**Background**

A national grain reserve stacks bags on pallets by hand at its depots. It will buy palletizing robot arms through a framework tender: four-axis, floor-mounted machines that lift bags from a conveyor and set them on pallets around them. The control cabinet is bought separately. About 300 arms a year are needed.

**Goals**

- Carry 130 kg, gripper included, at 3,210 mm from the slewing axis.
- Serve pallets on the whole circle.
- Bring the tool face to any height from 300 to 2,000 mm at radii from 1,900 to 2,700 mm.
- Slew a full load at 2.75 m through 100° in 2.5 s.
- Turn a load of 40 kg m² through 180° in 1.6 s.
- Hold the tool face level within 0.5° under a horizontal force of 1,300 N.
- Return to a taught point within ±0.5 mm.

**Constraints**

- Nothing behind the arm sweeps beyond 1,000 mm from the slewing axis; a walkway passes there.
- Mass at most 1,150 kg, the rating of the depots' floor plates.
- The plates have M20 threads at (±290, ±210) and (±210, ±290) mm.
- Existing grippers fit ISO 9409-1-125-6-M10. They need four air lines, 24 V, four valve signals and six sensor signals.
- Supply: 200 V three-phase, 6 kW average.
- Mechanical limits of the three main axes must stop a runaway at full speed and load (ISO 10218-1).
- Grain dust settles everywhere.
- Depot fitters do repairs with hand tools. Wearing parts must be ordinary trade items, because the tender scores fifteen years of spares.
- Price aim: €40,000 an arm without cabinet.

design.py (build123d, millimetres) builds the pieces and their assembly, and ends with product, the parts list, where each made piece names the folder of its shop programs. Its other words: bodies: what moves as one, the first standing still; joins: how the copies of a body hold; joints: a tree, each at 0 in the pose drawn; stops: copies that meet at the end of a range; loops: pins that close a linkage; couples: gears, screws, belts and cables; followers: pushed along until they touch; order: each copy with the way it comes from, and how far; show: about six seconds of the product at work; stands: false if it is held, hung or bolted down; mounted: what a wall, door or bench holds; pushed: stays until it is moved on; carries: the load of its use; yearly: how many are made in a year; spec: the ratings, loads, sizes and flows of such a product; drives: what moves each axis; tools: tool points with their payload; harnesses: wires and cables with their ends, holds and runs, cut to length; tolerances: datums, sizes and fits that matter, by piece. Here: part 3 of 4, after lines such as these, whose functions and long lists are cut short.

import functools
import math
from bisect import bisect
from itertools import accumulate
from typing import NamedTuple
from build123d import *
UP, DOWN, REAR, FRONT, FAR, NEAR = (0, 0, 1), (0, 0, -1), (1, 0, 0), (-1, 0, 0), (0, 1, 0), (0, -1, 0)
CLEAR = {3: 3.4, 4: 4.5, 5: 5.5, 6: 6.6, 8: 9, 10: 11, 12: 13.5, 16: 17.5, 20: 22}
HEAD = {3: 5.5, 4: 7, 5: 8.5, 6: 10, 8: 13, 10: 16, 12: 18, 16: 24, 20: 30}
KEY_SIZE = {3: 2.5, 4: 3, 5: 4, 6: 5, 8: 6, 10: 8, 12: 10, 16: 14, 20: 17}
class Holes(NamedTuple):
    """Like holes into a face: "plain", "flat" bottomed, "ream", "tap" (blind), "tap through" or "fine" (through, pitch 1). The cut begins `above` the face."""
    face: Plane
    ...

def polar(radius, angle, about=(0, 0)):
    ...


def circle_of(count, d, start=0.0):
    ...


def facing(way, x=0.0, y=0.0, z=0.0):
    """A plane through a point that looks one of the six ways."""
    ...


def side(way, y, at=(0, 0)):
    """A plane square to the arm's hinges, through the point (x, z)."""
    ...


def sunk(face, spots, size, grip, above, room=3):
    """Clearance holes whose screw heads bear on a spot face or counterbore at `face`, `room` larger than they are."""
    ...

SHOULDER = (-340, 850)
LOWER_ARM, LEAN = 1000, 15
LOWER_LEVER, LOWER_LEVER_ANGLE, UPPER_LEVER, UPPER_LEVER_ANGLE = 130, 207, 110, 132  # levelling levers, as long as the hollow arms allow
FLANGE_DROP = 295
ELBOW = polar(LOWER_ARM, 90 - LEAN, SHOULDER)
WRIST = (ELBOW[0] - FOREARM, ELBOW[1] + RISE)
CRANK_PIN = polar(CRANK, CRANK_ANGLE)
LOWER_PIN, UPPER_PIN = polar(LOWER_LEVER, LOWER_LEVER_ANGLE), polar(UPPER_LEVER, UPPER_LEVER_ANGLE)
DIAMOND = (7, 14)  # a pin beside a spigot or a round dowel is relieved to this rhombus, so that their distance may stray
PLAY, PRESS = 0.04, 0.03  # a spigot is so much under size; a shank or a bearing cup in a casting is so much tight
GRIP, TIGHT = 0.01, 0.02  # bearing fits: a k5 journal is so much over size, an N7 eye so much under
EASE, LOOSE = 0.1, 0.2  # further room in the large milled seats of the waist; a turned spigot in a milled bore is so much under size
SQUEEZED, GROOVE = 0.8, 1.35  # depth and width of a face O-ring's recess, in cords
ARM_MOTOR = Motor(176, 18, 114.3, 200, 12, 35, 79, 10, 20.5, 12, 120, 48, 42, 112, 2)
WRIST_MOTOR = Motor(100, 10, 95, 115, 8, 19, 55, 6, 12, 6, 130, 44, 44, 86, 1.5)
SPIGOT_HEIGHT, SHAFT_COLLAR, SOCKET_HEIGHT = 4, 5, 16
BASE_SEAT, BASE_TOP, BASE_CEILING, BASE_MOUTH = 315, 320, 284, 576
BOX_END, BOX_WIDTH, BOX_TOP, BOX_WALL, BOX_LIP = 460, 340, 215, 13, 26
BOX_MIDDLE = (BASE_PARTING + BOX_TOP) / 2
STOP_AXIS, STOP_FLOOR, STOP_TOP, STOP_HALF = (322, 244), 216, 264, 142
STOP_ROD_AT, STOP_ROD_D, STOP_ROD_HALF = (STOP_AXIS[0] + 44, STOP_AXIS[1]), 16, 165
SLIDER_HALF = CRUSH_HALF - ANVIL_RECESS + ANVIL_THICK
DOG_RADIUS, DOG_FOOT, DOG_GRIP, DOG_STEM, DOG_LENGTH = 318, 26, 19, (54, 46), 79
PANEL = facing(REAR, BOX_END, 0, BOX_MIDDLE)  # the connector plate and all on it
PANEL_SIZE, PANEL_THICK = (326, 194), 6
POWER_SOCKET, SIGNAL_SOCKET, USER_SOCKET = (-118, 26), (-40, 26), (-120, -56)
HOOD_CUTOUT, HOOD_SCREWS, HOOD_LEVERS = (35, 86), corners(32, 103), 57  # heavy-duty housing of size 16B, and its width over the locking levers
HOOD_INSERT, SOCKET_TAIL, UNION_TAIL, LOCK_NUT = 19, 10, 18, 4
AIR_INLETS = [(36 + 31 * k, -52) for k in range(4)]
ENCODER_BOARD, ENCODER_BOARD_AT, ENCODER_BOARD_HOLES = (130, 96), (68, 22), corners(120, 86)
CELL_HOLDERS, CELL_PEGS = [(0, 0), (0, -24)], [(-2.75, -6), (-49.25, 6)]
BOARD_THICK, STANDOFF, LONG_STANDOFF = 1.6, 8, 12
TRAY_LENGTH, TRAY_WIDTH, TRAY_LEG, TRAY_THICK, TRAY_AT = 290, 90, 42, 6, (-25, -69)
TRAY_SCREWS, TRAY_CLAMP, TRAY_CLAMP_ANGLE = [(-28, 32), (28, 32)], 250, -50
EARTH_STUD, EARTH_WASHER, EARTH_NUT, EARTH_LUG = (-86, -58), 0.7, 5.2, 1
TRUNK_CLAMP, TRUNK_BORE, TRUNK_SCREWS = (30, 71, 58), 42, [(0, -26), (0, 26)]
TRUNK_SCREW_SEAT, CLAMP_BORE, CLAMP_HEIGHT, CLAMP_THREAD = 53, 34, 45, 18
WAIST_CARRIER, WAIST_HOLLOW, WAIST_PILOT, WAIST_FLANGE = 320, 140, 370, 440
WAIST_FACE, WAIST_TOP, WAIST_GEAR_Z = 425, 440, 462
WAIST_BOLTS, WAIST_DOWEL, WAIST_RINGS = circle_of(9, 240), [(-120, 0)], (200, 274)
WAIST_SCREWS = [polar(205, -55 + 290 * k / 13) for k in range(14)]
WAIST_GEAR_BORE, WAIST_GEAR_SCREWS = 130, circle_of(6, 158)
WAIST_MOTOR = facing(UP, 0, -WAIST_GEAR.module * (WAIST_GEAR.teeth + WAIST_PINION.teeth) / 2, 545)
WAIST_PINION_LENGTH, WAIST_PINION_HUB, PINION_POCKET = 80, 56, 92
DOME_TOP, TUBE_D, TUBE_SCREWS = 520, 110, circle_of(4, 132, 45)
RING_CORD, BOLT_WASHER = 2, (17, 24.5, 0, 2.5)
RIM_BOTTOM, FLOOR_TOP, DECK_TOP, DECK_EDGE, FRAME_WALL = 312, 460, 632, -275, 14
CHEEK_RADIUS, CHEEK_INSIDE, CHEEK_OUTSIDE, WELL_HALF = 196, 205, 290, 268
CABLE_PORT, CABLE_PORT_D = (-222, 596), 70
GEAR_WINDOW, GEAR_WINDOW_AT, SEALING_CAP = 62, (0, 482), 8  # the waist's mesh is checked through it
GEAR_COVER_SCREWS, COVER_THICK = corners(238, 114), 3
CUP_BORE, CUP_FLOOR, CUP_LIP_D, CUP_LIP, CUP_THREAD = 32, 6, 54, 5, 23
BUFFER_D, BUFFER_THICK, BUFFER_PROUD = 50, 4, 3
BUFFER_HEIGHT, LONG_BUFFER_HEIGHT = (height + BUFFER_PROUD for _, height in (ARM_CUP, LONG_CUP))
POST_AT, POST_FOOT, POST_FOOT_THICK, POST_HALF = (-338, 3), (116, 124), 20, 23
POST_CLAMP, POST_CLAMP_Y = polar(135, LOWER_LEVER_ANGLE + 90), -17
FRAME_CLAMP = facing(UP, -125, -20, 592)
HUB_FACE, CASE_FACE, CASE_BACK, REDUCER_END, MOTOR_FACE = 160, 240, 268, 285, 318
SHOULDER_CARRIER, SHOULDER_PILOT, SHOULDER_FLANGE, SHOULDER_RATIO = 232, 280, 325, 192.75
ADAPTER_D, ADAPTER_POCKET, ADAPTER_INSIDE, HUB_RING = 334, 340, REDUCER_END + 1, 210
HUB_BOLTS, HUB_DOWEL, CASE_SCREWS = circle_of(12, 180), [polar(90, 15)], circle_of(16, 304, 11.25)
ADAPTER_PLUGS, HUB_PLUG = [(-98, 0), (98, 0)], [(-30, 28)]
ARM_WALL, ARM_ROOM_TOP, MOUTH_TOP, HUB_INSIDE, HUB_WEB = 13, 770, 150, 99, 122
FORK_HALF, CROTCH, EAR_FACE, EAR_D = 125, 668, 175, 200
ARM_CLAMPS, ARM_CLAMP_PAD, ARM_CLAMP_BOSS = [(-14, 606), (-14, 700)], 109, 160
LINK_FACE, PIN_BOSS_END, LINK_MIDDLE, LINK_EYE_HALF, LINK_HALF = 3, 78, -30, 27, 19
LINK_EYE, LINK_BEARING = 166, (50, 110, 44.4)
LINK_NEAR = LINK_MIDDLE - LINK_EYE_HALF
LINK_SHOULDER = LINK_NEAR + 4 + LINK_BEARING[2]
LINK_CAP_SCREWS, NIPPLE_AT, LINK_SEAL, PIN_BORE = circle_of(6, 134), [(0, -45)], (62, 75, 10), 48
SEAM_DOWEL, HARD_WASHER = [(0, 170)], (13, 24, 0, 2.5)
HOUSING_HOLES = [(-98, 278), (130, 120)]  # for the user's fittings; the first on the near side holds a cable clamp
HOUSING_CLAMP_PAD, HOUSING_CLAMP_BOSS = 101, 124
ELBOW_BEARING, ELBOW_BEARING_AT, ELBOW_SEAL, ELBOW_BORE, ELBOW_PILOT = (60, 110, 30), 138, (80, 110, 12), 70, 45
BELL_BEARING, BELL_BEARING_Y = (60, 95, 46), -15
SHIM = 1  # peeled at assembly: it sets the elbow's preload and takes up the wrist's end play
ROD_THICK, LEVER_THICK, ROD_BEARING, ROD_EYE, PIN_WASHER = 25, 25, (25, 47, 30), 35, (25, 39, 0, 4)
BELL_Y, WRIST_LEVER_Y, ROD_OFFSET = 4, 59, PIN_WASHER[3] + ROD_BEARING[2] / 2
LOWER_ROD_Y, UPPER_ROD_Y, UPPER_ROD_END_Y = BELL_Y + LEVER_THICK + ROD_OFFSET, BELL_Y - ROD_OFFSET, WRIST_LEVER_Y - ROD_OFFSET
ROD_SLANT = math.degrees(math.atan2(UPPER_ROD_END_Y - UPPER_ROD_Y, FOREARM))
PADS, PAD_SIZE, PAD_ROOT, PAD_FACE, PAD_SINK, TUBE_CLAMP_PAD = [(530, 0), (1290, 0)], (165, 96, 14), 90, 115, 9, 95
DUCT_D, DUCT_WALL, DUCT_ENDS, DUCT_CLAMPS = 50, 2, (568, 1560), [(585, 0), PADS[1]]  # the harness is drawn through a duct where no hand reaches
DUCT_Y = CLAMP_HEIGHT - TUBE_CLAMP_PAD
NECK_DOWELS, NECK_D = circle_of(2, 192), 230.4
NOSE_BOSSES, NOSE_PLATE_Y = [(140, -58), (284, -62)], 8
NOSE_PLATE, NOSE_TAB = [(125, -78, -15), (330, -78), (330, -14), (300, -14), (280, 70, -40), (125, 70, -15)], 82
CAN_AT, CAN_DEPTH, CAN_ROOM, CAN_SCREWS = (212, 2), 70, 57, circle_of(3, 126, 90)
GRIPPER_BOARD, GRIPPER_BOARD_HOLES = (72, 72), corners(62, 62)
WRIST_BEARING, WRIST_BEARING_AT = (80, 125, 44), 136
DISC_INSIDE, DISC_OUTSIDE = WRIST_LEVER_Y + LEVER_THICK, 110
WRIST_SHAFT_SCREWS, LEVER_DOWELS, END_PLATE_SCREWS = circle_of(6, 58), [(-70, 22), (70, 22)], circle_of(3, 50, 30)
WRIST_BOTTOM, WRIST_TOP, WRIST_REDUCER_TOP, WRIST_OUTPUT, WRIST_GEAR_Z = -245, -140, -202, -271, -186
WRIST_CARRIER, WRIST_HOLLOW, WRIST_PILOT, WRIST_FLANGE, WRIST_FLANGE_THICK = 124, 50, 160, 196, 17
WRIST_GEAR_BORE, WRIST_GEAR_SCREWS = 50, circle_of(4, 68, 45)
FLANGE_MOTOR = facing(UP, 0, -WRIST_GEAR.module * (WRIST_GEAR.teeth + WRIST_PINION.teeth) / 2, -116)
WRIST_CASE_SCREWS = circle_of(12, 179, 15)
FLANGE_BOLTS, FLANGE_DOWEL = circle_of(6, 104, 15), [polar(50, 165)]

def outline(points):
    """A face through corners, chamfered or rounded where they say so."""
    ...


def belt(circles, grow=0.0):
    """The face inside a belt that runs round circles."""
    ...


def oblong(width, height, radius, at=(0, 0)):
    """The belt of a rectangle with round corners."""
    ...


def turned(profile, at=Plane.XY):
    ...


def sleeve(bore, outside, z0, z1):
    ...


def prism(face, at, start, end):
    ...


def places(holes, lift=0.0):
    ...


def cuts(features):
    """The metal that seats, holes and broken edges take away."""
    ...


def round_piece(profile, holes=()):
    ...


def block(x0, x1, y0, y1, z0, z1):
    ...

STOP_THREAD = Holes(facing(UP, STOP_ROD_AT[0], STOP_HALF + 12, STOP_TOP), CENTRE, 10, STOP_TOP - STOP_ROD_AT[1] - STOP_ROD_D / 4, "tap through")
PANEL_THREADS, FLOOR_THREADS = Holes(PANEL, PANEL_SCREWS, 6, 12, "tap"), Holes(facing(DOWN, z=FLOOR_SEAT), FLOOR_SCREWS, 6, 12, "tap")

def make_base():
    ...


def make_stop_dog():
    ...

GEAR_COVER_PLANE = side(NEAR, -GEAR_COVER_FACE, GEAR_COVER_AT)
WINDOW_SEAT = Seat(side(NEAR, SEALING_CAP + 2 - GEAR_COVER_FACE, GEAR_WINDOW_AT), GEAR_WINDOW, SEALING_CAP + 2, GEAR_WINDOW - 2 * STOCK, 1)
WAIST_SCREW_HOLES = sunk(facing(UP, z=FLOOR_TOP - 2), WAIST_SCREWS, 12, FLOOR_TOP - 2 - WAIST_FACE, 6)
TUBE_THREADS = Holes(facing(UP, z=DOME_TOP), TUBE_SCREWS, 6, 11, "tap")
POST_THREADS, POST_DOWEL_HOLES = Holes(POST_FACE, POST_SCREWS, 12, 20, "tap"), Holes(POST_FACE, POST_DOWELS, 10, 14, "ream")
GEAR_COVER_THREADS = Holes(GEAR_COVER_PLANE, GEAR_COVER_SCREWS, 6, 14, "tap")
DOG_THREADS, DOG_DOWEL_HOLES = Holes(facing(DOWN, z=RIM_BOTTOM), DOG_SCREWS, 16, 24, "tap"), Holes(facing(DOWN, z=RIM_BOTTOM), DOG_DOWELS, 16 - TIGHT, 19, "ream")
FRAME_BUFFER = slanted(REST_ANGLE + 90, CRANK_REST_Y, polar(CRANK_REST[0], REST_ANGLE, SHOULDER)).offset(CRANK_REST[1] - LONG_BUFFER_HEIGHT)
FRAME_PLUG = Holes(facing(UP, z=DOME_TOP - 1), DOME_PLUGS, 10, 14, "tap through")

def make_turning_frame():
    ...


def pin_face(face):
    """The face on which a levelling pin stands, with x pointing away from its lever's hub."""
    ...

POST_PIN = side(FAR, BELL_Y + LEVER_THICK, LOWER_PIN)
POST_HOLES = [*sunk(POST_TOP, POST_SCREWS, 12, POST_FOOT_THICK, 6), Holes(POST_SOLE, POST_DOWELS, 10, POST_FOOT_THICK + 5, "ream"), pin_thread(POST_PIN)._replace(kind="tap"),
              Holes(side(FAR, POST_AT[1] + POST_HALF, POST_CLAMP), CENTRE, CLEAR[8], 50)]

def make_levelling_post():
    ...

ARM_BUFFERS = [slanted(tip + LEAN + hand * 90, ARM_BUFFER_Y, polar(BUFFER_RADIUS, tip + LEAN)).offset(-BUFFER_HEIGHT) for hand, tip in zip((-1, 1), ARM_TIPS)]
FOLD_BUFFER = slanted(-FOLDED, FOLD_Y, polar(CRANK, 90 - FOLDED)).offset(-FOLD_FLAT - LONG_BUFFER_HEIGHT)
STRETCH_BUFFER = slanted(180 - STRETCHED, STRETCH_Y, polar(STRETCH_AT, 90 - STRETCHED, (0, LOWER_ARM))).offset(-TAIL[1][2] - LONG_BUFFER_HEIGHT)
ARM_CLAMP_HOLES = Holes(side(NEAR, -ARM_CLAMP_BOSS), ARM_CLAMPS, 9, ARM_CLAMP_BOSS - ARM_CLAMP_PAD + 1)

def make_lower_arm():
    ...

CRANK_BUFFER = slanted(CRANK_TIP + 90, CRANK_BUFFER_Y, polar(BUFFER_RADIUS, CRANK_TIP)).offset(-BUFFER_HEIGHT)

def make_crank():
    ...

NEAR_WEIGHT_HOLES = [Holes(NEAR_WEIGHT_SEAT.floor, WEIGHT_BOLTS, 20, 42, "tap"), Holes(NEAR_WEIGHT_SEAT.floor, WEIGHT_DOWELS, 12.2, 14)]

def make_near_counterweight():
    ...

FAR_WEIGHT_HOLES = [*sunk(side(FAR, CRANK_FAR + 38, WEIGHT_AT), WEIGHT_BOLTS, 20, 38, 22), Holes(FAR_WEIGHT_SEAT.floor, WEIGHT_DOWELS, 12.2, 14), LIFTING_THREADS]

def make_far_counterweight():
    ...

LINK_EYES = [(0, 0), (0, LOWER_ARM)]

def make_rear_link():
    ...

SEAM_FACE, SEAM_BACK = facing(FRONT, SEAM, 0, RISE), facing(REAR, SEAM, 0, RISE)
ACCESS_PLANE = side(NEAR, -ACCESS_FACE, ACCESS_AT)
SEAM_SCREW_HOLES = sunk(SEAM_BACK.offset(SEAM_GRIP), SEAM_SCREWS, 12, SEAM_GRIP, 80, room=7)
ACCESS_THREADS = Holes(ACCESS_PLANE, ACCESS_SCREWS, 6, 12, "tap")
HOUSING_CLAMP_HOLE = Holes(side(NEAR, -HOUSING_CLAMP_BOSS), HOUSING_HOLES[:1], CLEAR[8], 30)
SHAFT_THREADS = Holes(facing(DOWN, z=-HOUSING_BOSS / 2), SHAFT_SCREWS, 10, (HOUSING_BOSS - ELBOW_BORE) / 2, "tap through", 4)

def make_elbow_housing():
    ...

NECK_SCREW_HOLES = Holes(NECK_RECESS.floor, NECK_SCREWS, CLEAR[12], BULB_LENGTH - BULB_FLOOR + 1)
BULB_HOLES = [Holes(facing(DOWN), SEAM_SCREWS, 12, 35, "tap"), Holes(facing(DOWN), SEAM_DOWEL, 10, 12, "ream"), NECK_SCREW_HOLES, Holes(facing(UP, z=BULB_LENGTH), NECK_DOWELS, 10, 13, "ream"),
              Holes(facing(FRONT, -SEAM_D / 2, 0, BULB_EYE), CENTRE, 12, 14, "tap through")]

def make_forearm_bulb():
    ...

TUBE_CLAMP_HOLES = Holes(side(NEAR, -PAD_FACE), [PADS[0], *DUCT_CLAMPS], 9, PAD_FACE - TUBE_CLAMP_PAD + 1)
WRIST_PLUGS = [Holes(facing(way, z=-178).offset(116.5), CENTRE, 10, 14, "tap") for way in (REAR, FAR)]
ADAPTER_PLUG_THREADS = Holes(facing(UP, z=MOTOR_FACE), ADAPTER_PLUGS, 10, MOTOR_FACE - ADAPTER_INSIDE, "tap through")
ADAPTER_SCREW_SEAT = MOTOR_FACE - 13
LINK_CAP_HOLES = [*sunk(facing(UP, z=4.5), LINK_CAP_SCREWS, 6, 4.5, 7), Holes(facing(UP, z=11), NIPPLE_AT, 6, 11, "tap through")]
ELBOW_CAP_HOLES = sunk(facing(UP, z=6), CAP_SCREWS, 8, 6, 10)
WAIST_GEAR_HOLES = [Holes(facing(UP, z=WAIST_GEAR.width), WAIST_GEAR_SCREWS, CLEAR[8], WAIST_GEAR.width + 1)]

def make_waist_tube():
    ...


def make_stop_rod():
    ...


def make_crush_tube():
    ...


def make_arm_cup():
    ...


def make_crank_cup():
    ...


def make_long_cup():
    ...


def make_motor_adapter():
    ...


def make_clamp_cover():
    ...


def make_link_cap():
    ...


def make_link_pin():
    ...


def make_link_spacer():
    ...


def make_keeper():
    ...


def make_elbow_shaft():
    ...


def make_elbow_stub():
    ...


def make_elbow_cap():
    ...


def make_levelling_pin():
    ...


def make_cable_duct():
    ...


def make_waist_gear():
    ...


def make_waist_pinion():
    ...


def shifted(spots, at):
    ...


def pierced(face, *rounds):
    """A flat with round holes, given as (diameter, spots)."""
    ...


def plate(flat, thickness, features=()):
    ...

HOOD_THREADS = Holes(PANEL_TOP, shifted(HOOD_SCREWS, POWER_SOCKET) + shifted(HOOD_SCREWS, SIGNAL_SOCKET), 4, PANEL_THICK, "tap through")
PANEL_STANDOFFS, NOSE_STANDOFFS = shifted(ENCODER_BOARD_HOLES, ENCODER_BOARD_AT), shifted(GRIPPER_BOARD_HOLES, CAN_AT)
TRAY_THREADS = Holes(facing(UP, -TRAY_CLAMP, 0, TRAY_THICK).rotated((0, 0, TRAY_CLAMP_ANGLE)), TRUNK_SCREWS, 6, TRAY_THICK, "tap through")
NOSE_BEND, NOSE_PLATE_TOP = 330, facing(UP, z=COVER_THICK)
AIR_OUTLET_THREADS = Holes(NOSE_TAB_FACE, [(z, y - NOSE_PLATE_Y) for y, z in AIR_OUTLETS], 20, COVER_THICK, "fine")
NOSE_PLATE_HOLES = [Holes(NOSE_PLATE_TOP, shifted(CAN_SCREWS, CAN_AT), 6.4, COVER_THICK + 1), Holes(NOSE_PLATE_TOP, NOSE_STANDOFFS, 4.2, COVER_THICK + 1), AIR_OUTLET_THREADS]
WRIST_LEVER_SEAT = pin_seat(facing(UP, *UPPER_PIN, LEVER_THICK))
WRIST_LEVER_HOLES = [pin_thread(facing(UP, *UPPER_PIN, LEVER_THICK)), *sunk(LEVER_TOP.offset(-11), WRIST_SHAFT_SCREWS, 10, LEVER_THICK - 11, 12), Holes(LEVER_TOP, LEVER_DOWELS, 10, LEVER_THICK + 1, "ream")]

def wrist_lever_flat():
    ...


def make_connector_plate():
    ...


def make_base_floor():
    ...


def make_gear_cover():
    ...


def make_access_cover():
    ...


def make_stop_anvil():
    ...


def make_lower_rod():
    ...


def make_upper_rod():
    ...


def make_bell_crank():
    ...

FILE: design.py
def make_wrist_lever():
    return plate(wrist_lever_flat(), LEVER_THICK, [WRIST_LEVER_SEAT, *WRIST_LEVER_HOLES])


def upstand(x, y0, y1, height, thickness):
    """A flange that is bent up from x on, at an inner radius of one thickness."""
    outer = 2 * thickness
    return prism(outline([(x - 1, 0), (x + outer, 0, -outer), (x + outer, height), (x + thickness, height), (x + thickness, thickness, -thickness), (x - 1, thickness)]), Plane.XZ, -y1, -y0)


def make_cable_tray():
    bend = -2 * TRAY_THICK
    with BuildPart() as tray:
        extrude(outline([(-TRAY_LENGTH, -TRAY_WIDTH / 2, -6), (bend, -TRAY_WIDTH / 2), (bend, TRAY_WIDTH / 2), (-TRAY_LENGTH, TRAY_WIDTH / 2, -6)]), TRAY_THICK)
        add(upstand(bend, -TRAY_WIDTH / 2, TRAY_WIDTH / 2, TRAY_LEG, TRAY_THICK))
        add(cuts([Holes(facing(REAR), TRAY_SCREWS, CLEAR[6], TRAY_THICK + 1), TRAY_THREADS]), mode=Mode.SUBTRACT)
    return tray.part


def make_nose_plate():
    with BuildPart() as guard:
        extrude(pierced(outline(NOSE_PLATE), (CLEAR[8], NOSE_BOSSES)), COVER_THICK, dir=UP)
        add(upstand(NOSE_BEND, NOSE_PLATE[1][1], NOSE_PLATE[2][1], NOSE_TAB, COVER_THICK))
        add(cuts(NOSE_PLATE_HOLES), mode=Mode.SUBTRACT)
    return guard.part


def make_encoder_board():
    return plate(pierced(belt(oblong(*ENCODER_BOARD, 2)), (3.2, ENCODER_BOARD_HOLES), *((2.6, shifted(CELL_PEGS, at)) for at in CELL_HOLDERS)), BOARD_THICK)


def make_gripper_board():
    return plate(pierced(belt(oblong(*GRIPPER_BOARD, 2)), (3.2, GRIPPER_BOARD_HOLES)), BOARD_THICK)


# ---- Bought: servo motors, with the flange's face on z = 0, the shaft toward +z and the sockets toward +x

POWER_SOCKET_Z, ENCODER_SOCKET_Z = -98, -188
WRIST_BOX, WRIST_BOX_ANGLE, WRIST_BOX_SOCKETS = (-30, -46), 30, (65, 90)


def motor_frame(m):
    with BuildPart() as frame:
        with BuildSketch():
            RectangleRounded(m.square, m.square, m.square / 12)
            with PolarLocations(m.circle / 2, 4, 45):
                Circle(CLEAR[m.bolt] / 2, mode=Mode.SUBTRACT)
        extrude(amount=-m.flange)
        add(prism(fluted(m), Plane.XY, -m.flange, -m.frame))
        add(turned([(0, 0), (m.spigot - PLAY, 0), (m.spigot - PLAY, SPIGOT_HEIGHT, 0.5), (0, SPIGOT_HEIGHT)]))
        if m is ARM_MOTOR:
            add(turned(sleeve(0, 40, m.square / 2 - 2, m.square / 2 + SOCKET_HEIGHT), facing(REAR, z=POWER_SOCKET_Z)))
        else:
            box = facing(REAR, 0, -WRIST_BOX[0], FLANGE_MOTOR.origin.Z - WRIST_BOX[1]).rotated((WRIST_BOX_ANGLE, 0, 0))
            add(prism(belt(oblong(36, 30, 5)), box, m.square / 2 - 2, WRIST_BOX_SOCKETS[1] + 12))
        seat, bay = 2 * m.shaft + 10, 0.84 * m.square
        add(turned([(0, SHAFT_COLLAR), (m.shaft + 5.2, SHAFT_COLLAR), (m.shaft + 5.2, -3), (seat, -3), (seat, -18), (bay, -18), (bay, 14 - m.frame), (seat, 14 - m.frame), (seat, -m.frame), (0, -m.frame)]), mode=Mode.SUBTRACT)
    return frame.part


def fluted(m):
    """The motor's section, hollowed at the corners for its screws."""
    with BuildSketch() as cut:
        RectangleRounded(m.square - 2, m.square - 2, m.square / 6)
        with PolarLocations(m.circle / 2 + m.bolt, 4, 45):
            Circle(2.2 * m.bolt, mode=Mode.SUBTRACT)
    return cut.face()


def motor_stator(m):
    bore, bay = 0.5 * m.square, 0.84 * m.square
    return round_piece([(bore, -32), (bore + 6, -32), (bore + 6, -21, -4), (bay - 8, -21, -4), (bay - 8, -32), (bay, -32), (bay, 28 - m.frame), (bay - 8, 28 - m.frame), (bay - 8, 17 - m.frame, -4), (bore + 6, 17 - m.frame, -4), (bore + 6, 28 - m.frame), (bore, 28 - m.frame)])


def motor_bearing(m):
    bore, seat = m.shaft + 5.06, 2 * m.shaft + 10
    return round_piece([(bore, 0), (bore + 8, 0), (bore + 8, 1), (seat - 8, 1), (seat - 8, 0), (seat, 0), (seat, 14), (seat - 8, 14), (seat - 8, 13), (bore + 8, 13), (bore + 8, 14), (bore, 14)])


def motor_rotor(m):
    journal, drum, tail = m.shaft + 5, 0.5 * m.square - 1.5, -m.frame - m.brake - 16
    with BuildPart() as rotor:
        add(turned([(0, m.shaft_length - 2.5 * m.end_screw), (m.end_screw, m.shaft_length - 2.5 * m.end_screw), (m.end_screw, m.shaft_length), (m.shaft - 0.02, m.shaft_length, 1), (m.shaft - 0.02, SHAFT_COLLAR), (journal, SHAFT_COLLAR), (journal, -17.1),
                    (journal + 6, -17.1), (journal + 6, -32), (drum, -32), (drum, 28 - m.frame), (journal + 6, 28 - m.frame), (journal + 6, 14.1 - m.frame), (journal, 14.1 - m.frame), (journal, -m.frame - m.brake + 2), (12, -m.frame - m.brake + 2), (12, tail), (0, tail)]))
        with BuildSketch(facing(FRONT, m.key_top, 0, m.shaft_length / 2 + 4)):
            SlotOverall(m.shaft_length - 18, m.key - 0.02, rotation=90)
        extrude(amount=0.8 * m.key)
    return rotor.part


def motor_brake(m):
    with BuildPart() as brake:
        add(prism(fluted(m), Plane.XY, -m.frame, -m.frame - m.brake))
        chamfer(brake.edges().group_by(Axis.Z)[-1], 1)
        chamfer(brake.edges().group_by(Axis.Z)[0], 2)
        add(turned(sleeve(0, m.shaft + 6, -m.frame - m.brake, -m.frame)), mode=Mode.SUBTRACT)
    return brake.part


def motor_encoder(m):
    start = -m.frame - m.brake
    with BuildPart() as encoder:
        add(turned([(0, start - 17), (12.2, start - 17), (12.2, start), (m.encoder_d, start), (m.encoder_d - 3, start - m.encoder, -8), (0, start - m.encoder)]))
        if m is ARM_MOTOR:
            add(turned(sleeve(0, 20, m.encoder_d / 2 - 6, m.encoder_d / 2 + SOCKET_HEIGHT), facing(REAR, z=ENCODER_SOCKET_Z)))
    return encoder.part


# ---- Bought: cycloidal reducers, each a case, an output carrier, two main bearings and an input

def raceways(carrier, heights, ball):
    return [Solid.make_torus(carrier / 2, ball / 2 + 0.05, facing(UP, z=z)) for z in heights]


def main_bearing(carrier, ball):
    with BuildPart() as balls:
        Torus(carrier / 2, ball / 2)
    return balls.part


def reducer_case(carrier, pilot, flange, span, flange_span, groove, holes, races):
    (z0, z1), (f0, f1) = span, flange_span
    with BuildPart() as case:
        add(turned([(carrier + 0.1, z0), (pilot - PLAY, z0, 1), (pilot - PLAY, f0), (flange, f0, 1), (flange, f1, 1), (pilot - PLAY, f1), (pilot - PLAY, z1, 1), (carrier + 0.1, z1)]))
        add([turned(sleeve(pilot - 5, pilot + 1, groove - 2, groove + 2)), *races, *cuts(holes)], mode=Mode.SUBTRACT)
    return case.part


def reducer_carrier(profile, holes, races, rings=()):
    """rings: the inside diameters of the O-ring grooves in its output face."""
    face = profile[0][1]
    with BuildPart() as carrier:
        add(turned(profile))
        add([*races, *cuts(holes), *(turned(sleeve(d, d + 2 * GROOVE * RING_CORD, face, face + SQUEEZED * RING_CORD)) for d in rings)], mode=Mode.SUBTRACT)
    return carrier.part


WAIST_RACES, SHOULDER_RACES, WRIST_RACES = (WAIST_CARRIER, (348, 412), 20), (SHOULDER_CARRIER, (190, 258), 16), (WRIST_CARRIER, (-244, -212), 10)
WAIST_BOLT_SEAT, HUB_BOLT_SEAT = BASE_SEAT + 92, HUB_FACE + 105
WAIST_GROOVE, SHOULDER_GROOVE, WRIST_GROOVE = WAIST_FACE + 8, CASE_BACK + 9, WRIST_BOTTOM + 10


def waist_case():
    return reducer_case(WAIST_CARRIER, WAIST_PILOT, WAIST_FLANGE, (BASE_TOP + 8, WAIST_TOP), (WAIST_FACE - 30, WAIST_FACE), WAIST_GROOVE, [Holes(facing(UP, z=WAIST_FACE), WAIST_SCREWS, 12, 31)], raceways(*WAIST_RACES))


def waist_carrier():
    profile = [(WAIST_HOLLOW, BASE_SEAT, 1), (WAIST_CARRIER - PLAY, BASE_SEAT, 1), (WAIST_CARRIER - PLAY, WAIST_TOP - 1), (180.1, WAIST_TOP - 1), (180.1, 415), (190.2, 415), (190.2, 404.8), (WAIST_HOLLOW, 404.8)]
    return reducer_carrier(profile, [*sunk(facing(UP, z=WAIST_BOLT_SEAT), WAIST_BOLTS, 16, 92, 40), Holes(facing(DOWN, z=BASE_SEAT), WAIST_DOWEL, 10 + PLAY, 13)], raceways(*WAIST_RACES), WAIST_RINGS)


def waist_input():
    return round_piece([(118, 404.9), (190, 404.9), (190, 414.9), (180, 414.9), (180, WAIST_GEAR_Z), (WAIST_GEAR_BORE - PLAY, WAIST_GEAR_Z), (WAIST_GEAR_BORE - PLAY, WAIST_GEAR_Z + 12, 1), (118, WAIST_GEAR_Z + 12)],
                       [Holes(facing(UP, z=WAIST_GEAR_Z), WAIST_GEAR_SCREWS, 8, 18)])


def shoulder_case():
    return reducer_case(SHOULDER_CARRIER, SHOULDER_PILOT, SHOULDER_FLANGE, (HUB_FACE + 15, REDUCER_END), (CASE_FACE, CASE_BACK), SHOULDER_GROOVE, [Holes(facing(UP, z=CASE_BACK), CASE_SCREWS, 13, 29)], raceways(*SHOULDER_RACES))


def shoulder_carrier():
    profile = [(52.1, HUB_FACE), (SHOULDER_CARRIER - PLAY, HUB_FACE, 1), (SHOULDER_CARRIER - PLAY, REDUCER_END - 1), (52.1, REDUCER_END - 1, 1)]
    return reducer_carrier(profile, [*sunk(facing(UP, z=HUB_BOLT_SEAT), HUB_BOLTS, 16, 105, 25), Holes(facing(UP, z=HUB_FACE + 13), HUB_DOWEL, 10 + PLAY, 14)], raceways(*SHOULDER_RACES), [HUB_RING])


def shoulder_input():
    """The reducer's own input pinion, keyed to the motor; drawn about the motor's flange."""
    with BuildPart() as sun:
        add(turned([(ARM_MOTOR.shaft, SHAFT_COLLAR), (52, SHAFT_COLLAR), (52, SHAFT_COLLAR + WAIST_PINION_LENGTH, 2), (ARM_MOTOR.shaft, SHAFT_COLLAR + WAIST_PINION_LENGTH)]))
        add(block(0, ARM_MOTOR.key_top + 0.3, -ARM_MOTOR.key / 2, ARM_MOTOR.key / 2, 0, 100), mode=Mode.SUBTRACT)
    return sun.part


def wrist_case():
    low = WRIST_BOTTOM - WRIST_FLANGE_THICK
    return reducer_case(WRIST_CARRIER, WRIST_PILOT, WRIST_FLANGE, (low - 3, WRIST_REDUCER_TOP), (low, WRIST_BOTTOM), WRIST_GROOVE, [Holes(facing(UP, z=WRIST_BOTTOM), WRIST_CASE_SCREWS, CLEAR[8], 18)], raceways(*WRIST_RACES))


def wrist_carrier():
    profile = [(WRIST_HOLLOW, WRIST_OUTPUT, 0.5), (WRIST_CARRIER - PLAY, WRIST_OUTPUT, 1), (WRIST_CARRIER - PLAY, WRIST_REDUCER_TOP - 1), (82.1, WRIST_REDUCER_TOP - 1), (82.1, -215), (88.2, -215), (88.2, -221.2), (WRIST_HOLLOW, -221.2)]
    return reducer_carrier(profile, [Holes(facing(DOWN, z=WRIST_OUTPUT), FLANGE_BOLTS, 10, 20), Holes(facing(DOWN, z=WRIST_OUTPUT), FLANGE_DOWEL, 10 + PLAY, 13)], raceways(*WRIST_RACES))


def wrist_input():
    return round_piece([(42, -221.1), (88, -221.1), (88, -215.1), (82, -215.1), (82, WRIST_GEAR_Z), (WRIST_GEAR_BORE - PLAY, WRIST_GEAR_Z), (WRIST_GEAR_BORE - PLAY, WRIST_GEAR_Z + 8, 0.5), (42, WRIST_GEAR_Z + 8)],
                       [Holes(facing(UP, z=WRIST_GEAR_Z), WRIST_GEAR_SCREWS, 6, 12)])


# ---- Bought: bearings, seals, fasteners, fittings

def bearing_rings(size, rows, inset=0.0):
    """Inner ring with its rollers, and outer ring with its seals, standing on z = 0. rows: each row's tilt in degrees; the outer ring is `inset` narrower on each side."""
    bore, outside, width = size
    middle, roller, length = (bore + outside) / 4, (outside - bore) / 10, (width - 10) / len(rows) - 2
    heights = [5 + (width - 10) * (k + 0.5) / len(rows) for k in range(len(rows))]

    def track(offset):
        return [(2 * (middle + offset / math.cos(math.radians(tilt)) + s * length / 2 * math.tan(math.radians(tilt))), z + s * length / 2) for z, tilt in zip(heights, rows) for s in (-1, 1)]
    low, high = track(0.2 - roller), track(roller + 0.04)
    with BuildPart() as inner:
        add(turned([(bore, 0, 1), (low[0][0], 0), *low, (low[-1][0], width), (bore, width, 1)]))
        for z, tilt in zip(heights, rows):
            with PolarLocations(middle, int(2.2 * middle / roller)), Locations(Location((0, 0, z), (0, tilt, 0))):
                Cylinder(roller, length - 3 * bool(tilt))
    with BuildPart() as outer:
        add(turned([(high[0][0], inset), (outside, inset, 1), (outside, width - inset, 1), (high[-1][0], width - inset), (high[-1][0], width - 1.5), (low[-1][0] + 0.08, width - 1.5), (low[-1][0] + 0.08, width - 5.9), (high[-1][0], width - 5.9),
                    *high[::-1], (high[0][0], 5.9), (low[0][0] + 0.08, 5.9), (low[0][0] + 0.08, 1.5), (high[0][0], 1.5)]))
    return inner.part, outer.part


def shim(bearing):
    return round_piece(sleeve(bearing[1] - 12, bearing[1] - 0.5, 0, SHIM))


def lip_seal(bore, outside, width):
    return round_piece([(bore, 0), (outside, 0, 0.5), (outside, width), (outside - 4, width), (outside - 4, 2), (bore + 4, 2), (bore + 4, width - 1), (bore, width - 1)])


def o_ring(pilot):
    with BuildPart() as ring:
        Torus(pilot / 2 - 1.25, 1.5)
    return ring.part


def face_ring(d, cord):
    """An O-ring in its recess under z = 0."""
    with BuildPart() as ring:
        with Locations((0, 0, -SQUEEZED * cord / 2)):
            Torus((d + GROOVE * cord) / 2, cord / 2)
    return ring.part


def sealing_cap():
    return round_piece([(0, SEALING_CAP - 2), (GEAR_WINDOW - 4, SEALING_CAP - 2), (GEAR_WINDOW - 4, 0), (GEAR_WINDOW + 0.3, 0, 0.5), (GEAR_WINDOW + 0.3, SEALING_CAP, 0.5), (0, SEALING_CAP)])


@functools.cache
def cap_screw(d, length):
    with BuildPart() as screw:
        add(turned([(0, -length), (d, -length, 0.1 * d), (d, 0), (HEAD[d], 0), (HEAD[d], d, 0.1 * d), (0, d)]))
        with BuildSketch(Plane.XY.offset(d)):
            RegularPolygon(KEY_SIZE[d] / 2, 6, major_radius=False)
        extrude(amount=-0.55 * d, mode=Mode.SUBTRACT)
    return screw.part


def set_screw(length):
    with BuildPart() as screw:
        add(turned([(0, -length), (10, -length, 0.6), (10, 0), (0, 0)]))
        with BuildSketch():
            RegularPolygon(2.5, 6, major_radius=False)
        extrude(amount=-4, mode=Mode.SUBTRACT)
    return screw.part


def hexagon(flats, height, profile, mode=Mode.ADD):
    """A hexagon on z = 0 with a round body or bore: nuts, nipples and unions."""
    with BuildPart() as piece:
        with BuildSketch():
            RegularPolygon(flats / 2, 6, major_radius=False)
        extrude(amount=height)
        add(turned(profile), mode=mode)
    return piece.part


def dowel(d, length):
    return round_piece([(0, 0), (d, 0, 1), (d, length, 1), (0, length)])


def diamond_pin(d, length):
    """A round shank that is pressed in, and above it a head that is relieved along x and bears on a land at each end of y."""
    with BuildPart() as pin:
        add(turned([(0, 0), (d + TIGHT, 0, 1), (d + TIGHT, length / 2), (d - TIGHT, length / 2), (d - TIGHT, length, 1), (0, length)]))
        with BuildSketch(Plane.XY.offset(length / 2)):
            Circle(d)
            Polygon(*(polar(DIAMOND[k % 2] / 2, 90 * k) for k in range(4)), mode=Mode.SUBTRACT)
        extrude(amount=length / 2, mode=Mode.SUBTRACT)
    return pin.part


def cable_clamp(bore):
    with BuildPart() as clamp:
        add(turned(sleeve(0, 30, 0, 24)))
        add(prism(belt(oblong(bore + 10, bore + 10, bore / 3, (0, CLAMP_HEIGHT))), Plane.YZ, -13, 13))
        add([turned(sleeve(0, 8, 0, CLAMP_THREAD)), turned(sleeve(0, bore, -20, 20), facing(REAR, z=CLAMP_HEIGHT))], mode=Mode.SUBTRACT)
    return clamp.part


def trunk_clamp(keep):
    with BuildPart() as clamp:
        extrude(pierced(belt(oblong(*TRUNK_CLAMP[:2], 8)), (CLEAR[6], TRUNK_SCREWS)), TRUNK_CLAMP[2], dir=UP)
        add([turned(sleeve(0, TRUNK_BORE, -20, 20), facing(REAR, z=TRUNK_CLAMP[2] / 2)), *cuts([Holes(facing(UP, z=TRUNK_SCREW_SEAT), TRUNK_SCREWS, 11, 0, "flat", 6)])], mode=Mode.SUBTRACT)
        split(bisect_by=Plane.XY.offset(TRUNK_CLAMP[2] / 2), keep=keep)
    return clamp.part


def hood_socket():
    """A bulkhead housing with a locking lever at each end."""
    with BuildPart() as socket:
        add([prism(belt([(30, 14, 7), (62, 36, 5), (34, 36, 6)]), plane, -HOOD_LEVERS / 2, HOOD_LEVERS / 2) for plane in (Plane.YZ, Plane.YZ.rotated((0, 0, 180)))])
        add(block(-23, 23, -58, 58, 0, 50), mode=Mode.SUBTRACT)
        add([turned(sleeve(0, 8, -24, 24), facing(REAR, 0, y, 14)) for y in (-30, 30)])
        extrude(pierced(belt(oblong(43, 113, 4)), (CLEAR[4], HOOD_SCREWS)), 4, dir=UP)
        extrude(belt(oblong(43, 93, 5)), 29)
        extrude(belt(oblong(HOOD_CUTOUT[0] - 2, HOOD_CUTOUT[1] - 2, 2)), -HOOD_INSERT)
        add(prism(belt(oblong(35, 85, 2)), Plane.XY, 20, 29), mode=Mode.SUBTRACT)
    return socket.part


def buffer_pad():
    return round_piece(sleeve(CUP_BORE, BUFFER_D, -BUFFER_THICK, 0))


# ---- Where the links stand

ARM_AT = Location((SHOULDER[0], 0, SHOULDER[1]), (0, LEAN, 0))
SHOULDER_AT, ELBOW_AT, WRIST_AT = (Pos(x, 0, z) for x, z in (SHOULDER, ELBOW, WRIST))
LINK_AT = SHOULDER_AT * Location((CRANK_PIN[0], 0, CRANK_PIN[1]), (0, LEAN, 0))
BULB_AT = ELBOW_AT * Location(SEAM_FACE)


def looking(way, y, at=(0, 0)):
    return Location(side(way, y, at))


PANEL_AT = Location(PANEL)
TRAY_PLACE = Pos(BOX_END, TRAY_AT[0], BOX_MIDDLE + TRAY_AT[1])
TRUNK_CLAMPS = [TRAY_PLACE * Location(TRAY_THREADS.face), Location(FRAME_CLAMP)]
ARM_STOPS, CRANK_STOP = [ARM_AT * Location(seat) for seat in ARM_BUFFERS], SHOULDER_AT * Location(CRANK_BUFFER)
LONG_STOPS = [ARM_AT * Location(FOLD_BUFFER), ARM_AT * Location(STRETCH_BUFFER), Location(FRAME_BUFFER)]
STOPS = [*ARM_STOPS, CRANK_STOP, *LONG_STOPS]
TURNED_OVER = Rot(0, 180, 0)
ENCODER_BOARD_PLACE = PANEL_AT * Pos(*ENCODER_BOARD_AT, PANEL_THICK - LONG_STANDOFF) * TURNED_OVER
NOSE_PLATE_AT = WRIST_AT * looking(NEAR, NOSE_PLATE_Y)
UNIONS = [*(PANEL_AT * Pos(*at, PANEL_THICK) for at in AIR_INLETS), *(NOSE_PLATE_AT * p for p in places(AIR_OUTLET_THREADS))]
CAN_PLACE = NOSE_PLATE_AT * Pos(*CAN_AT, COVER_THICK)
GRIPPER_BOARD_PLACE = NOSE_PLATE_AT * Pos(*CAN_AT, STANDOFF)
LOCK_NUTS = [*(PANEL_AT * Pos(*at) for at in (USER_SOCKET, *AIR_INLETS)), *(p * Pos(0, 0, -COVER_THICK) for p in UNIONS[4:]), CAN_PLACE * Pos(0, 0, CAN_DEPTH - 4)]
SHOULDER_SIDES, ELBOW_SIDES = ([at * looking(way, 0) for way in (NEAR, FAR)] for at in (SHOULDER_AT, ELBOW_AT))
ARM_MOTORS = [Location(Plane(WAIST_MOTOR.origin, x_dir=FRONT, z_dir=DOWN)), *(SHOULDER_AT * Location(Plane((0, s * MOTOR_FACE, 0), x_dir=DOWN, z_dir=(0, -s, 0))) for s in (-1, 1))]
WRIST_MOTOR_AT = WRIST_AT * Location(Plane(FLANGE_MOTOR.origin, x_dir=NEAR, z_dir=DOWN))
LINK_PIVOTS = [at * Pos(CRANK_PIN[0], 0, CRANK_PIN[1]) for at in (SHOULDER_AT, ELBOW_AT)]

LINK_CAPS = [LINK_AT * looking(NEAR, LINK_NEAR, at) for at in LINK_EYES]
LEVEL_PINS = [at * Location(pin_face(face)) for at, face in ((SHOULDER_AT, POST_PIN), (ELBOW_AT, POST_PIN), (ELBOW_AT, side(NEAR, BELL_Y, UPPER_PIN)), (WRIST_AT, side(NEAR, WRIST_LEVER_Y, UPPER_PIN)))]
FLANGE_AT = WRIST_AT * Pos(0, 0, -FLANGE_DROP)
NOSE_AT, WRIST_LEVER_AT = WRIST_AT * looking(FAR, 0), WRIST_AT * looking(NEAR, DISC_INSIDE)
CLAMPS = [SHOULDER_AT * looking(NEAR, POST_CLAMP_Y, POST_CLAMP) * Rot(0, 0, LOWER_LEVER_ANGLE - 90), *(ARM_AT * looking(FAR, -ARM_CLAMP_PAD, at) * Rot(0, 0, -90) for at in ARM_CLAMPS),
          ELBOW_AT * looking(FAR, -HOUSING_CLAMP_PAD, HOUSING_HOLES[0]) * Rot(0, 0, 182), WRIST_AT * looking(FAR, -TUBE_CLAMP_PAD, PADS[0]) * Rot(0, 0, 180)]


def radial(face, spot):
    """The place of a diamond pin, half sunk in a face, with its relief toward the face's middle."""
    return Location(face) * Location((*spot, -11), (0, 0, math.degrees(math.atan2(spot[1], spot[0]))))


def motor_screws(place, m):
    return [place * Pos(x, y, -m.flange) * TURNED_OVER for x, y in circle_of(4, m.circle, 45)]


if __name__ == "__main__":
    adapter, clamp_cover, link_cap, link_pin, link_spacer, keeper = make_motor_adapter(), make_clamp_cover(), make_link_cap(), make_link_pin(), make_link_spacer(), make_keeper()
    elbow_cap, level_pin, arm_cup, long_cup, pad = make_elbow_cap(), make_levelling_pin(), make_arm_cup(), make_long_cup(), buffer_pad()
    big_frame, big_stator, big_bearing, big_rotor, big_brake, big_encoder = (part(ARM_MOTOR) for part in (motor_frame, motor_stator, motor_bearing, motor_rotor, motor_brake, motor_encoder))
    small_bearing, arm_case, arm_carrier, arm_input = motor_bearing(WRIST_MOTOR), shoulder_case(), shoulder_carrier(), shoulder_input()
    waist_balls, arm_balls, wrist_balls = (main_bearing(d, ball) for d, _, ball in (WAIST_RACES, SHOULDER_RACES, WRIST_RACES))
    link_rings, elbow_rings, wrist_rings = bearing_rings(LINK_BEARING, (-12, 12)), bearing_rings(ELBOW_BEARING, (-12,)), bearing_rings(WRIST_BEARING, (-12, 12))
    rod_rings, bell_rings = bearing_rings(ROD_BEARING, (0, 0), 0.5), bearing_rings(BELL_BEARING, (0, 0), 0.5)
    elbow_seal, arm_ring, plug, hood, clamp, duct_clamp = lip_seal(*ELBOW_SEAL), o_ring(SHOULDER_PILOT), set_screw(10), hood_socket(), cable_clamp(CLAMP_BORE), cable_clamp(DUCT_D)
    big_washer, standoff, hard_washer, pin_washer = (round_piece(sleeve(*size)) for size in ((13, 46, 0, 5), (3, 4.2, 0, STANDOFF), HARD_WASHER, PIN_WASHER))
    grommet = round_piece([(CABLE_PORT_D - 10, -20), (CABLE_PORT_D + 0.4, -20, 1), (CABLE_PORT_D + 0.4, 0), (100, 0), (100, 6, -4), (CABLE_PORT_D - 10, 6, -4)])
    nut, nipple = hexagon(10, EARTH_NUT, sleeve(0, 6, 0, 6), Mode.SUBTRACT), hexagon(11, 5, [(0, -6), (6, -6), (6, 6), (4, 9), (6.5, 11), (6.5, 13), (4, 15), (0, 15)])
    union = hexagon(22, 6, [(9, -UNION_TAIL), (20, -UNION_TAIL), (20, 14, 1), (12, 14), (12, 2), (9, 2)])
    round_socket = round_piece([(0, -SOCKET_TAIL), (20, -SOCKET_TAIL), (20, 0), (28, 0), (28, 4), (23, 4), (23, 16), (19, 16), (19, 5), (0, 5)])
    bolt_washer, lock_nut = round_piece(sleeve(*BOLT_WASHER)), hexagon(24, LOCK_NUT, sleeve(0, 20, 0, LOCK_NUT), Mode.SUBTRACT)
    clinch_nut = round_piece([(5, -0.9), (6.4, -0.9), (6.4, 0), (8.7, 0), (8.7, 2), (5, 2)])
    short_dowel, long_dowel, weight_dowel, dog_dowel, diamond = dowel(10, 22), dowel(10, 32), dowel(12, 80), dowel(16 + GRIP, 32), diamond_pin(10, 22)
    assembly = Compound(children=[
        Location() * make_base(),  # Base-1
        Location(FLOOR_THREADS.face) * make_base_floor(),  # Base floor-1
        *[p * cap_screw(6, 12) for p in places(FLOOR_THREADS, COVER_THICK)],  # Floor screw
        PANEL_AT * make_connector_plate(),  # Connector plate-1
        *[p * cap_screw(6, 16) for p in places(PANEL_THREADS, PANEL_THICK)],  # Plate screw
        *[PANEL_AT * Pos(*at, PANEL_THICK) * hood for at in (POWER_SOCKET, SIGNAL_SOCKET)],  # Controller socket
        *[PANEL_AT * p * cap_screw(4, 8) for p in places(HOOD_THREADS, 4)],  # Socket screw
        *[p * round_socket for p in (PANEL_AT * Pos(*USER_SOCKET, PANEL_THICK), CAN_PLACE * Pos(0, 0, CAN_DEPTH))],  # Gripper socket
        *[p * union for p in UNIONS],  # Air union
        *[p * TURNED_OVER * lock_nut for p in LOCK_NUTS],  # Lock nut
        *[PANEL_AT * Pos(*at, PANEL_THICK) * TURNED_OVER * round_piece(sleeve(3, 4.2, 0, LONG_STANDOFF)) for at in PANEL_STANDOFFS],  # Long standoff
        *[NOSE_PLATE_AT * Pos(*at) * standoff for at in NOSE_STANDOFFS],  # Standoff
        *[NOSE_PLATE_AT * Pos(*at) * TURNED_OVER * clinch_nut for at in shifted(CAN_SCREWS, CAN_AT)],  # Clinch nut
        ENCODER_BOARD_PLACE * make_encoder_board(),  # Encoder board-1
        GRIPPER_BOARD_PLACE * make_gripper_board(),  # Gripper board-1
        *[at * Pos(*spot, BOARD_THICK) * cap_screw(3, 8) for at, spots in ((ENCODER_BOARD_PLACE, ENCODER_BOARD_HOLES), (GRIPPER_BOARD_PLACE, GRIPPER_BOARD_HOLES)) for spot in spots],  # Board screw
        TRAY_PLACE * make_cable_tray(),  # Cable tray-1
        *[PANEL_AT * Pos(*at, -TRAY_THICK) * TURNED_OVER * cap_screw(6, 12) for at in shifted(TRAY_SCREWS, TRAY_AT)],  # Tray screw
        PANEL_AT * Pos(*EARTH_STUD, PANEL_THICK) * cap_screw(6, 20),  # Earth stud-1
        PANEL_AT * Pos(*EARTH_STUD, -EARTH_WASHER) * round_piece(sleeve(6.4, 11, 0, EARTH_WASHER)),  # Toothed washer-1
        *[PANEL_AT * Pos(*EARTH_STUD, -EARTH_WASHER - z) * TURNED_OVER * nut for z in (0, EARTH_NUT + EARTH_LUG)],  # Nut
        *[p * trunk_clamp(Keep.BOTTOM) for p in TRUNK_CLAMPS],  # Trunk clamp
        *[p * trunk_clamp(Keep.TOP) for p in TRUNK_CLAMPS],  # Trunk clamp cap
        *[p * Pos(*at, TRUNK_SCREW_SEAT) * cap_screw(6, 60) for p in TRUNK_CLAMPS for at in TRUNK_SCREWS],  # Trunk clamp screw
        *[looking(way, -way[1] * SLIDER_HALF, STOP_AXIS) * make_stop_anvil() for way in (NEAR, FAR)],  # Stop anvil
        looking(FAR, 0, STOP_AXIS) * make_crush_tube(),  # Crush tube-1
        looking(FAR, 0, STOP_ROD_AT) * make_stop_rod(),  # Stop rod-1
        places(STOP_THREAD, -EASE / 2)[0] * set_screw(12),  # Stop screw-1
        Location() * waist_carrier(),  # Waist carrier-1
        Location() * waist_case(),  # Waist case-1
        Location() * waist_input(),  # Waist input-1
        *[Pos(0, 0, z) * waist_balls for z in WAIST_RACES[1]],  # Waist main bearing
        Pos(0, 0, WAIST_GROOVE) * o_ring(WAIST_PILOT),  # Waist O-ring-1
        Pos(0, 0, BASE_SEAT + 3) * lip_seal(TUBE_D, WAIST_HOLLOW, 12),  # Waist seal-1
        Pos(0, 0, BASE_SEAT) * TURNED_OVER * face_ring(WAIST_RINGS[0], RING_CORD),  # Inner waist O-ring-1
        Pos(0, 0, BASE_SEAT) * TURNED_OVER * face_ring(WAIST_RINGS[1], RING_CORD),  # Outer waist O-ring-1
        *[Pos(*at, WAIST_BOLT_SEAT) * bolt_washer for at in WAIST_BOLTS],  # Waist washer
        *[Pos(*at, WAIST_BOLT_SEAT + BOLT_WASHER[3]) * cap_screw(16, 120) for at in WAIST_BOLTS],  # Waist bolt
        Pos(0, 0, WAIST_GEAR_Z) * make_waist_gear(),  # Waist gear-1
        *[Pos(0, 0, WAIST_GEAR_Z) * p * cap_screw(8, 45) for p in places(WAIST_GEAR_HOLES[0])],  # Waist gear screw
        Location() * make_turning_frame(),  # Turning frame-1
        *[p * cap_screw(12, 60) for p in places(WAIST_SCREW_HOLES[0])],  # Frame screw
        Pos(0, 0, DOME_TOP) * face_ring(TUBE_D, RING_CORD),  # Tube O-ring-1
        Pos(0, 0, DOME_TOP) * make_waist_tube(),  # Waist tube-1
        *[p * cap_screw(6, 16) for p in places(TUBE_THREADS, 8)],  # Tube screw
        Pos(0, 0, RIM_BOTTOM) * make_stop_dog(),  # Stop dog-1
        *[p * cap_screw(16, 40) for p in places(DOG_THREADS, DOG_GRIP)],  # Dog screw
        *[p * dog_dowel for p in places(DOG_DOWEL_HOLES, -18)],  # Dog dowel
        Location(WINDOW_SEAT.floor) * sealing_cap(),  # Sealing cap-1
        Location(GEAR_COVER_PLANE) * make_gear_cover(),  # Gear cover-1
        *[p * cap_screw(6, 12) for p in places(GEAR_COVER_THREADS, COVER_THICK)],  # Gear cover screw
        *[p * TURNED_OVER * face_ring(ARM_MOTOR.spigot, ARM_MOTOR.cord) for p in ARM_MOTORS],  # Arm motor O-ring
        *[p * big_frame for p in ARM_MOTORS],  # Arm motor frame
        *[p * big_stator for p in ARM_MOTORS],  # Arm motor stator
        *[p * big_rotor for p in ARM_MOTORS],  # Arm motor rotor
        *[p * Pos(0, 0, z) * big_bearing for p in ARM_MOTORS for z in (-17, -ARM_MOTOR.frame)],  # Arm motor bearing
        *[p * big_brake for p in ARM_MOTORS],  # Arm motor brake
        *[p * big_encoder for p in ARM_MOTORS],  # Arm motor encoder
        *[s * cap_screw(12, 35) for p in ARM_MOTORS for s in motor_screws(p, ARM_MOTOR)],  # Arm motor screw
        ARM_MOTORS[0] * Pos(0, 0, SHAFT_COLLAR + WAIST_PINION_LENGTH) * Rot(180, 0, 0) * make_waist_pinion(),  # Waist pinion-1
        *[p * Pos(0, 0, SHAFT_COLLAR + WAIST_PINION_LENGTH) * big_washer for p in ARM_MOTORS],  # Pinion washer
        *[p * Pos(0, 0, SHAFT_COLLAR + WAIST_PINION_LENGTH + 5) * cap_screw(12, 35) for p in ARM_MOTORS],  # Pinion screw
        *[p * arm_input for p in ARM_MOTORS[1:]],  # Shoulder input
        *[p * arm_case for p in SHOULDER_SIDES],  # Shoulder case
        *[p * arm_carrier for p in SHOULDER_SIDES],  # Shoulder carrier
        *[p * Pos(0, 0, z) * arm_balls for p in SHOULDER_SIDES for z in SHOULDER_RACES[1]],  # Shoulder main bearing
        *[p * Pos(0, 0, SHOULDER_GROOVE) * arm_ring for p in SHOULDER_SIDES],  # Shoulder O-ring
        *[p * Pos(0, 0, HUB_FACE) * TURNED_OVER * face_ring(HUB_RING, RING_CORD) for p in SHOULDER_SIDES],  # Hub O-ring
        *[p * Pos(*at, HUB_BOLT_SEAT) * bolt_washer for p in SHOULDER_SIDES for at in HUB_BOLTS],  # Hub washer
        *[SHOULDER_SIDES[0] * Pos(*at, HUB_BOLT_SEAT + BOLT_WASHER[3]) * cap_screw(16, 150) for at in HUB_BOLTS],  # Hub bolt
        *[SHOULDER_SIDES[1] * Pos(*at, HUB_BOLT_SEAT + BOLT_WASHER[3]) * cap_screw(16, 140) for at in HUB_BOLTS],  # Crank bolt
        *[p * adapter for p in SHOULDER_SIDES],  # Motor adapter
        *[p * Pos(*at, ADAPTER_SCREW_SEAT) * cap_screw(12, 90) for p in SHOULDER_SIDES for at in CASE_SCREWS],  # Case screw
        *[p * plug for p in [*places(FRAME_PLUG), *(s * p for s in SHOULDER_SIDES for p in places(ADAPTER_PLUG_THREADS)), ARM_AT * looking(FAR, -HUB_WEB, *HUB_PLUG), SHOULDER_AT * looking(NEAR, 105, *HUB_PLUG), *(WRIST_AT * Location(h.face) for h in WRIST_PLUGS)]],  # Grease plug
        *[looking(way, way[1] * (CHEEK_OUTSIDE - 2), CABLE_PORT) * grommet for way in (NEAR, FAR)],  # Grommet
        SHOULDER_AT * make_levelling_post(),  # Levelling post-1
        *[p * cap_screw(12, 35) for p in places(POST_THREADS, POST_FOOT_THICK)],  # Post screw
        *[p * long_dowel for p in [*places(POST_DOWEL_HOLES, -13), *(WRIST_LEVER_AT * Pos(*at, -16) for at in LEVER_DOWELS)]],  # Long dowel
        ARM_AT * make_lower_arm(),  # Lower arm-1
        *[p * arm_cup for p in ARM_STOPS],  # Arm cup
        CRANK_STOP * make_crank_cup(),  # Crank cup-1
        *[p * long_cup for p in LONG_STOPS],  # Long cup
        *[p * Pos(0, 0, LONG_BUFFER_HEIGHT if p in LONG_STOPS else BUFFER_HEIGHT) * pad for p in STOPS],  # Buffer
        *[p * Pos(0, 0, CUP_FLOOR) * hard_washer for p in STOPS],  # Cup washer
        *[p * Pos(0, 0, CUP_FLOOR + HARD_WASHER[3]) * cap_screw(12, 30) for p in STOPS],  # Cup screw with thread lock
        *[p * clamp for p in CLAMPS],  # Cable clamp
        ELBOW_AT * places(HOUSING_CLAMP_HOLE)[0] * cap_screw(8, 35),  # Elbow clamp screw-1
        WRIST_AT * Location(facing(REAR, 0, DUCT_Y)) * make_cable_duct(),  # Cable duct-1
        *[WRIST_AT * looking(FAR, -TUBE_CLAMP_PAD, at) * duct_clamp for at in DUCT_CLAMPS],  # Duct clamp
        *[ARM_AT * p * clamp_cover for p in places(ARM_CLAMP_HOLES)],  # Clamp cover
        SHOULDER_AT * Location(POST_HOLES[-1].face) * cap_screw(8, 55),  # Post clamp screw-1
        *[ARM_AT * p * cap_screw(8, 65) for p in places(ARM_CLAMP_HOLES, 4)],  # Long clamp screw
        *[WRIST_AT * p * cap_screw(8, 25) for p in places(TUBE_CLAMP_HOLES, -PAD_SINK)],  # Short clamp screw
        SHOULDER_AT * make_crank(),  # Crank-1
        SHOULDER_AT * make_near_counterweight(),  # Near counterweight-1
        SHOULDER_AT * make_far_counterweight(),  # Far counterweight-1
        *[SHOULDER_AT * p * cap_screw(20, 130) for p in places(FAR_WEIGHT_HOLES[0])],  # Weight bolt
        *[SHOULDER_AT * p * weight_dowel for p in places(NEAR_WEIGHT_HOLES[1], -11)],  # Weight dowel
        LINK_AT * make_rear_link(),  # Rear link-1
        *[p * looking(NEAR, LINK_SHOULDER) * link_rings[0] for p in LINK_PIVOTS],  # Link bearing inner
        *[p * looking(NEAR, LINK_SHOULDER) * link_rings[1] for p in LINK_PIVOTS],  # Link bearing outer
        *[p * looking(FAR, LINK_SHOULDER - LINK_BEARING[2]) * link_pin for p in LINK_PIVOTS],  # Link pin
        *[p * looking(FAR, LINK_SHOULDER) * link_spacer for p in LINK_PIVOTS],  # Link spacer
        *[p * looking(FAR, PIN_BOSS_END) * keeper for p in LINK_PIVOTS],  # Keeper
        *[p * looking(FAR, PIN_BOSS_END + 10) * cap_screw(16, 40) for p in LINK_PIVOTS],  # Keeper screw
        *[p * link_cap for p in LINK_CAPS],  # Link cap
        *[p * Pos(0, 0, LINK_SEAL[2] - 0.5) * TURNED_OVER * lip_seal(*LINK_SEAL) for p in LINK_CAPS],  # Link seal
        *[p * s * cap_screw(6, 16) for p in LINK_CAPS for s in places(LINK_CAP_HOLES[0])],  # Link cap screw
        *[p * s * nipple for p in LINK_CAPS for s in places(LINK_CAP_HOLES[2])],  # Grease nipple
        ELBOW_AT * make_elbow_housing(),  # Elbow housing-1
        ELBOW_AT * Location(ACCESS_PLANE) * make_access_cover(),  # Access cover-1
        *[ELBOW_AT * p * cap_screw(6, 12) for p in places(ACCESS_THREADS, COVER_THICK)],  # Access screw
        ELBOW_SIDES[0] * make_elbow_shaft(),  # Elbow shaft-1
        ELBOW_SIDES[1] * make_elbow_stub(),  # Elbow stub-1
        *[ELBOW_AT * p * set_screw(20) for p in places(SHAFT_THREADS, 20 - SHAFT_THREADS.depth)],  # Shaft screw
        *[p * Pos(0, 0, FORK_HALF + 0.5) * elbow_seal for p in ELBOW_SIDES],  # Elbow seal
        *[p * Pos(0, 0, ELBOW_BEARING_AT) * elbow_rings[0] for p in ELBOW_SIDES],  # Elbow bearing inner
        *[p * Pos(0, 0, ELBOW_BEARING_AT) * elbow_rings[1] for p in ELBOW_SIDES],  # Elbow bearing outer
        *[p * Pos(0, 0, ELBOW_BEARING_AT + ELBOW_BEARING[2]) * shim(ELBOW_BEARING) for p in ELBOW_SIDES],  # Elbow shim
        *[p * Pos(0, 0, EAR_FACE) * elbow_cap for p in ELBOW_SIDES],  # Elbow cap
        *[p * Pos(0, 0, EAR_FACE) * s * cap_screw(8, 20) for p in ELBOW_SIDES for s in places(ELBOW_CAP_HOLES[0])],  # Elbow cap screw
        ELBOW_AT * looking(NEAR, BELL_Y + LEVER_THICK) * make_bell_crank(),  # Bell crank-1
        ELBOW_AT * looking(FAR, BELL_BEARING_Y) * bell_rings[0],  # Bell bearing inner-1
        ELBOW_AT * looking(FAR, BELL_BEARING_Y) * bell_rings[1],  # Bell bearing outer-1
        SHOULDER_AT * looking(NEAR, LOWER_ROD_Y + ROD_THICK / 2, LOWER_PIN) * Rot(0, 0, -LEAN) * make_lower_rod(),  # Lower rod-1
        ELBOW_AT * looking(NEAR, UPPER_ROD_Y, UPPER_PIN) * Rot(0, -ROD_SLANT, 0) * Pos(0, 0, -ROD_THICK / 2) * make_upper_rod(),  # Upper rod-1
        *[p * level_pin for p in LEVEL_PINS],  # Levelling pin
        *[p * pin_washer for p in LEVEL_PINS],  # Pin washer
        *[p * Pos(0, 0, PIN_WASHER[3]) * rod_rings[0] for p in LEVEL_PINS],  # Rod bearing inner
        *[p * Pos(0, 0, PIN_WASHER[3]) * rod_rings[1] for p in LEVEL_PINS],  # Rod bearing outer
        *[p * Pos(0, 0, 26) * cap_screw(10, 50) for p in LEVEL_PINS],  # Pin screw
        BULB_AT * make_forearm_bulb(),  # Forearm bulb-1
        *[ELBOW_AT * p * hard_washer for p in places(SEAM_SCREW_HOLES[0])],  # Seam washer
        *[ELBOW_AT * p * cap_screw(12, 60) for p in places(SEAM_SCREW_HOLES[0], HARD_WASHER[3])],  # Seam screw
        *[BULB_AT * p * hard_washer for p in places(NECK_SCREW_HOLES)],  # Neck washer
        *[BULB_AT * p * cap_screw(12, 60) for p in places(NECK_SCREW_HOLES, HARD_WASHER[3])],  # Neck screw
        *[BULB_AT * p * short_dowel for p in (places(BULB_HOLES[1], -11)[0], places(BULB_HOLES[3], -11)[0])],  # Short dowel
        BULB_AT * radial(BULB_HOLES[3].face, NECK_DOWELS[1]) * diamond,  # Neck diamond pin-1
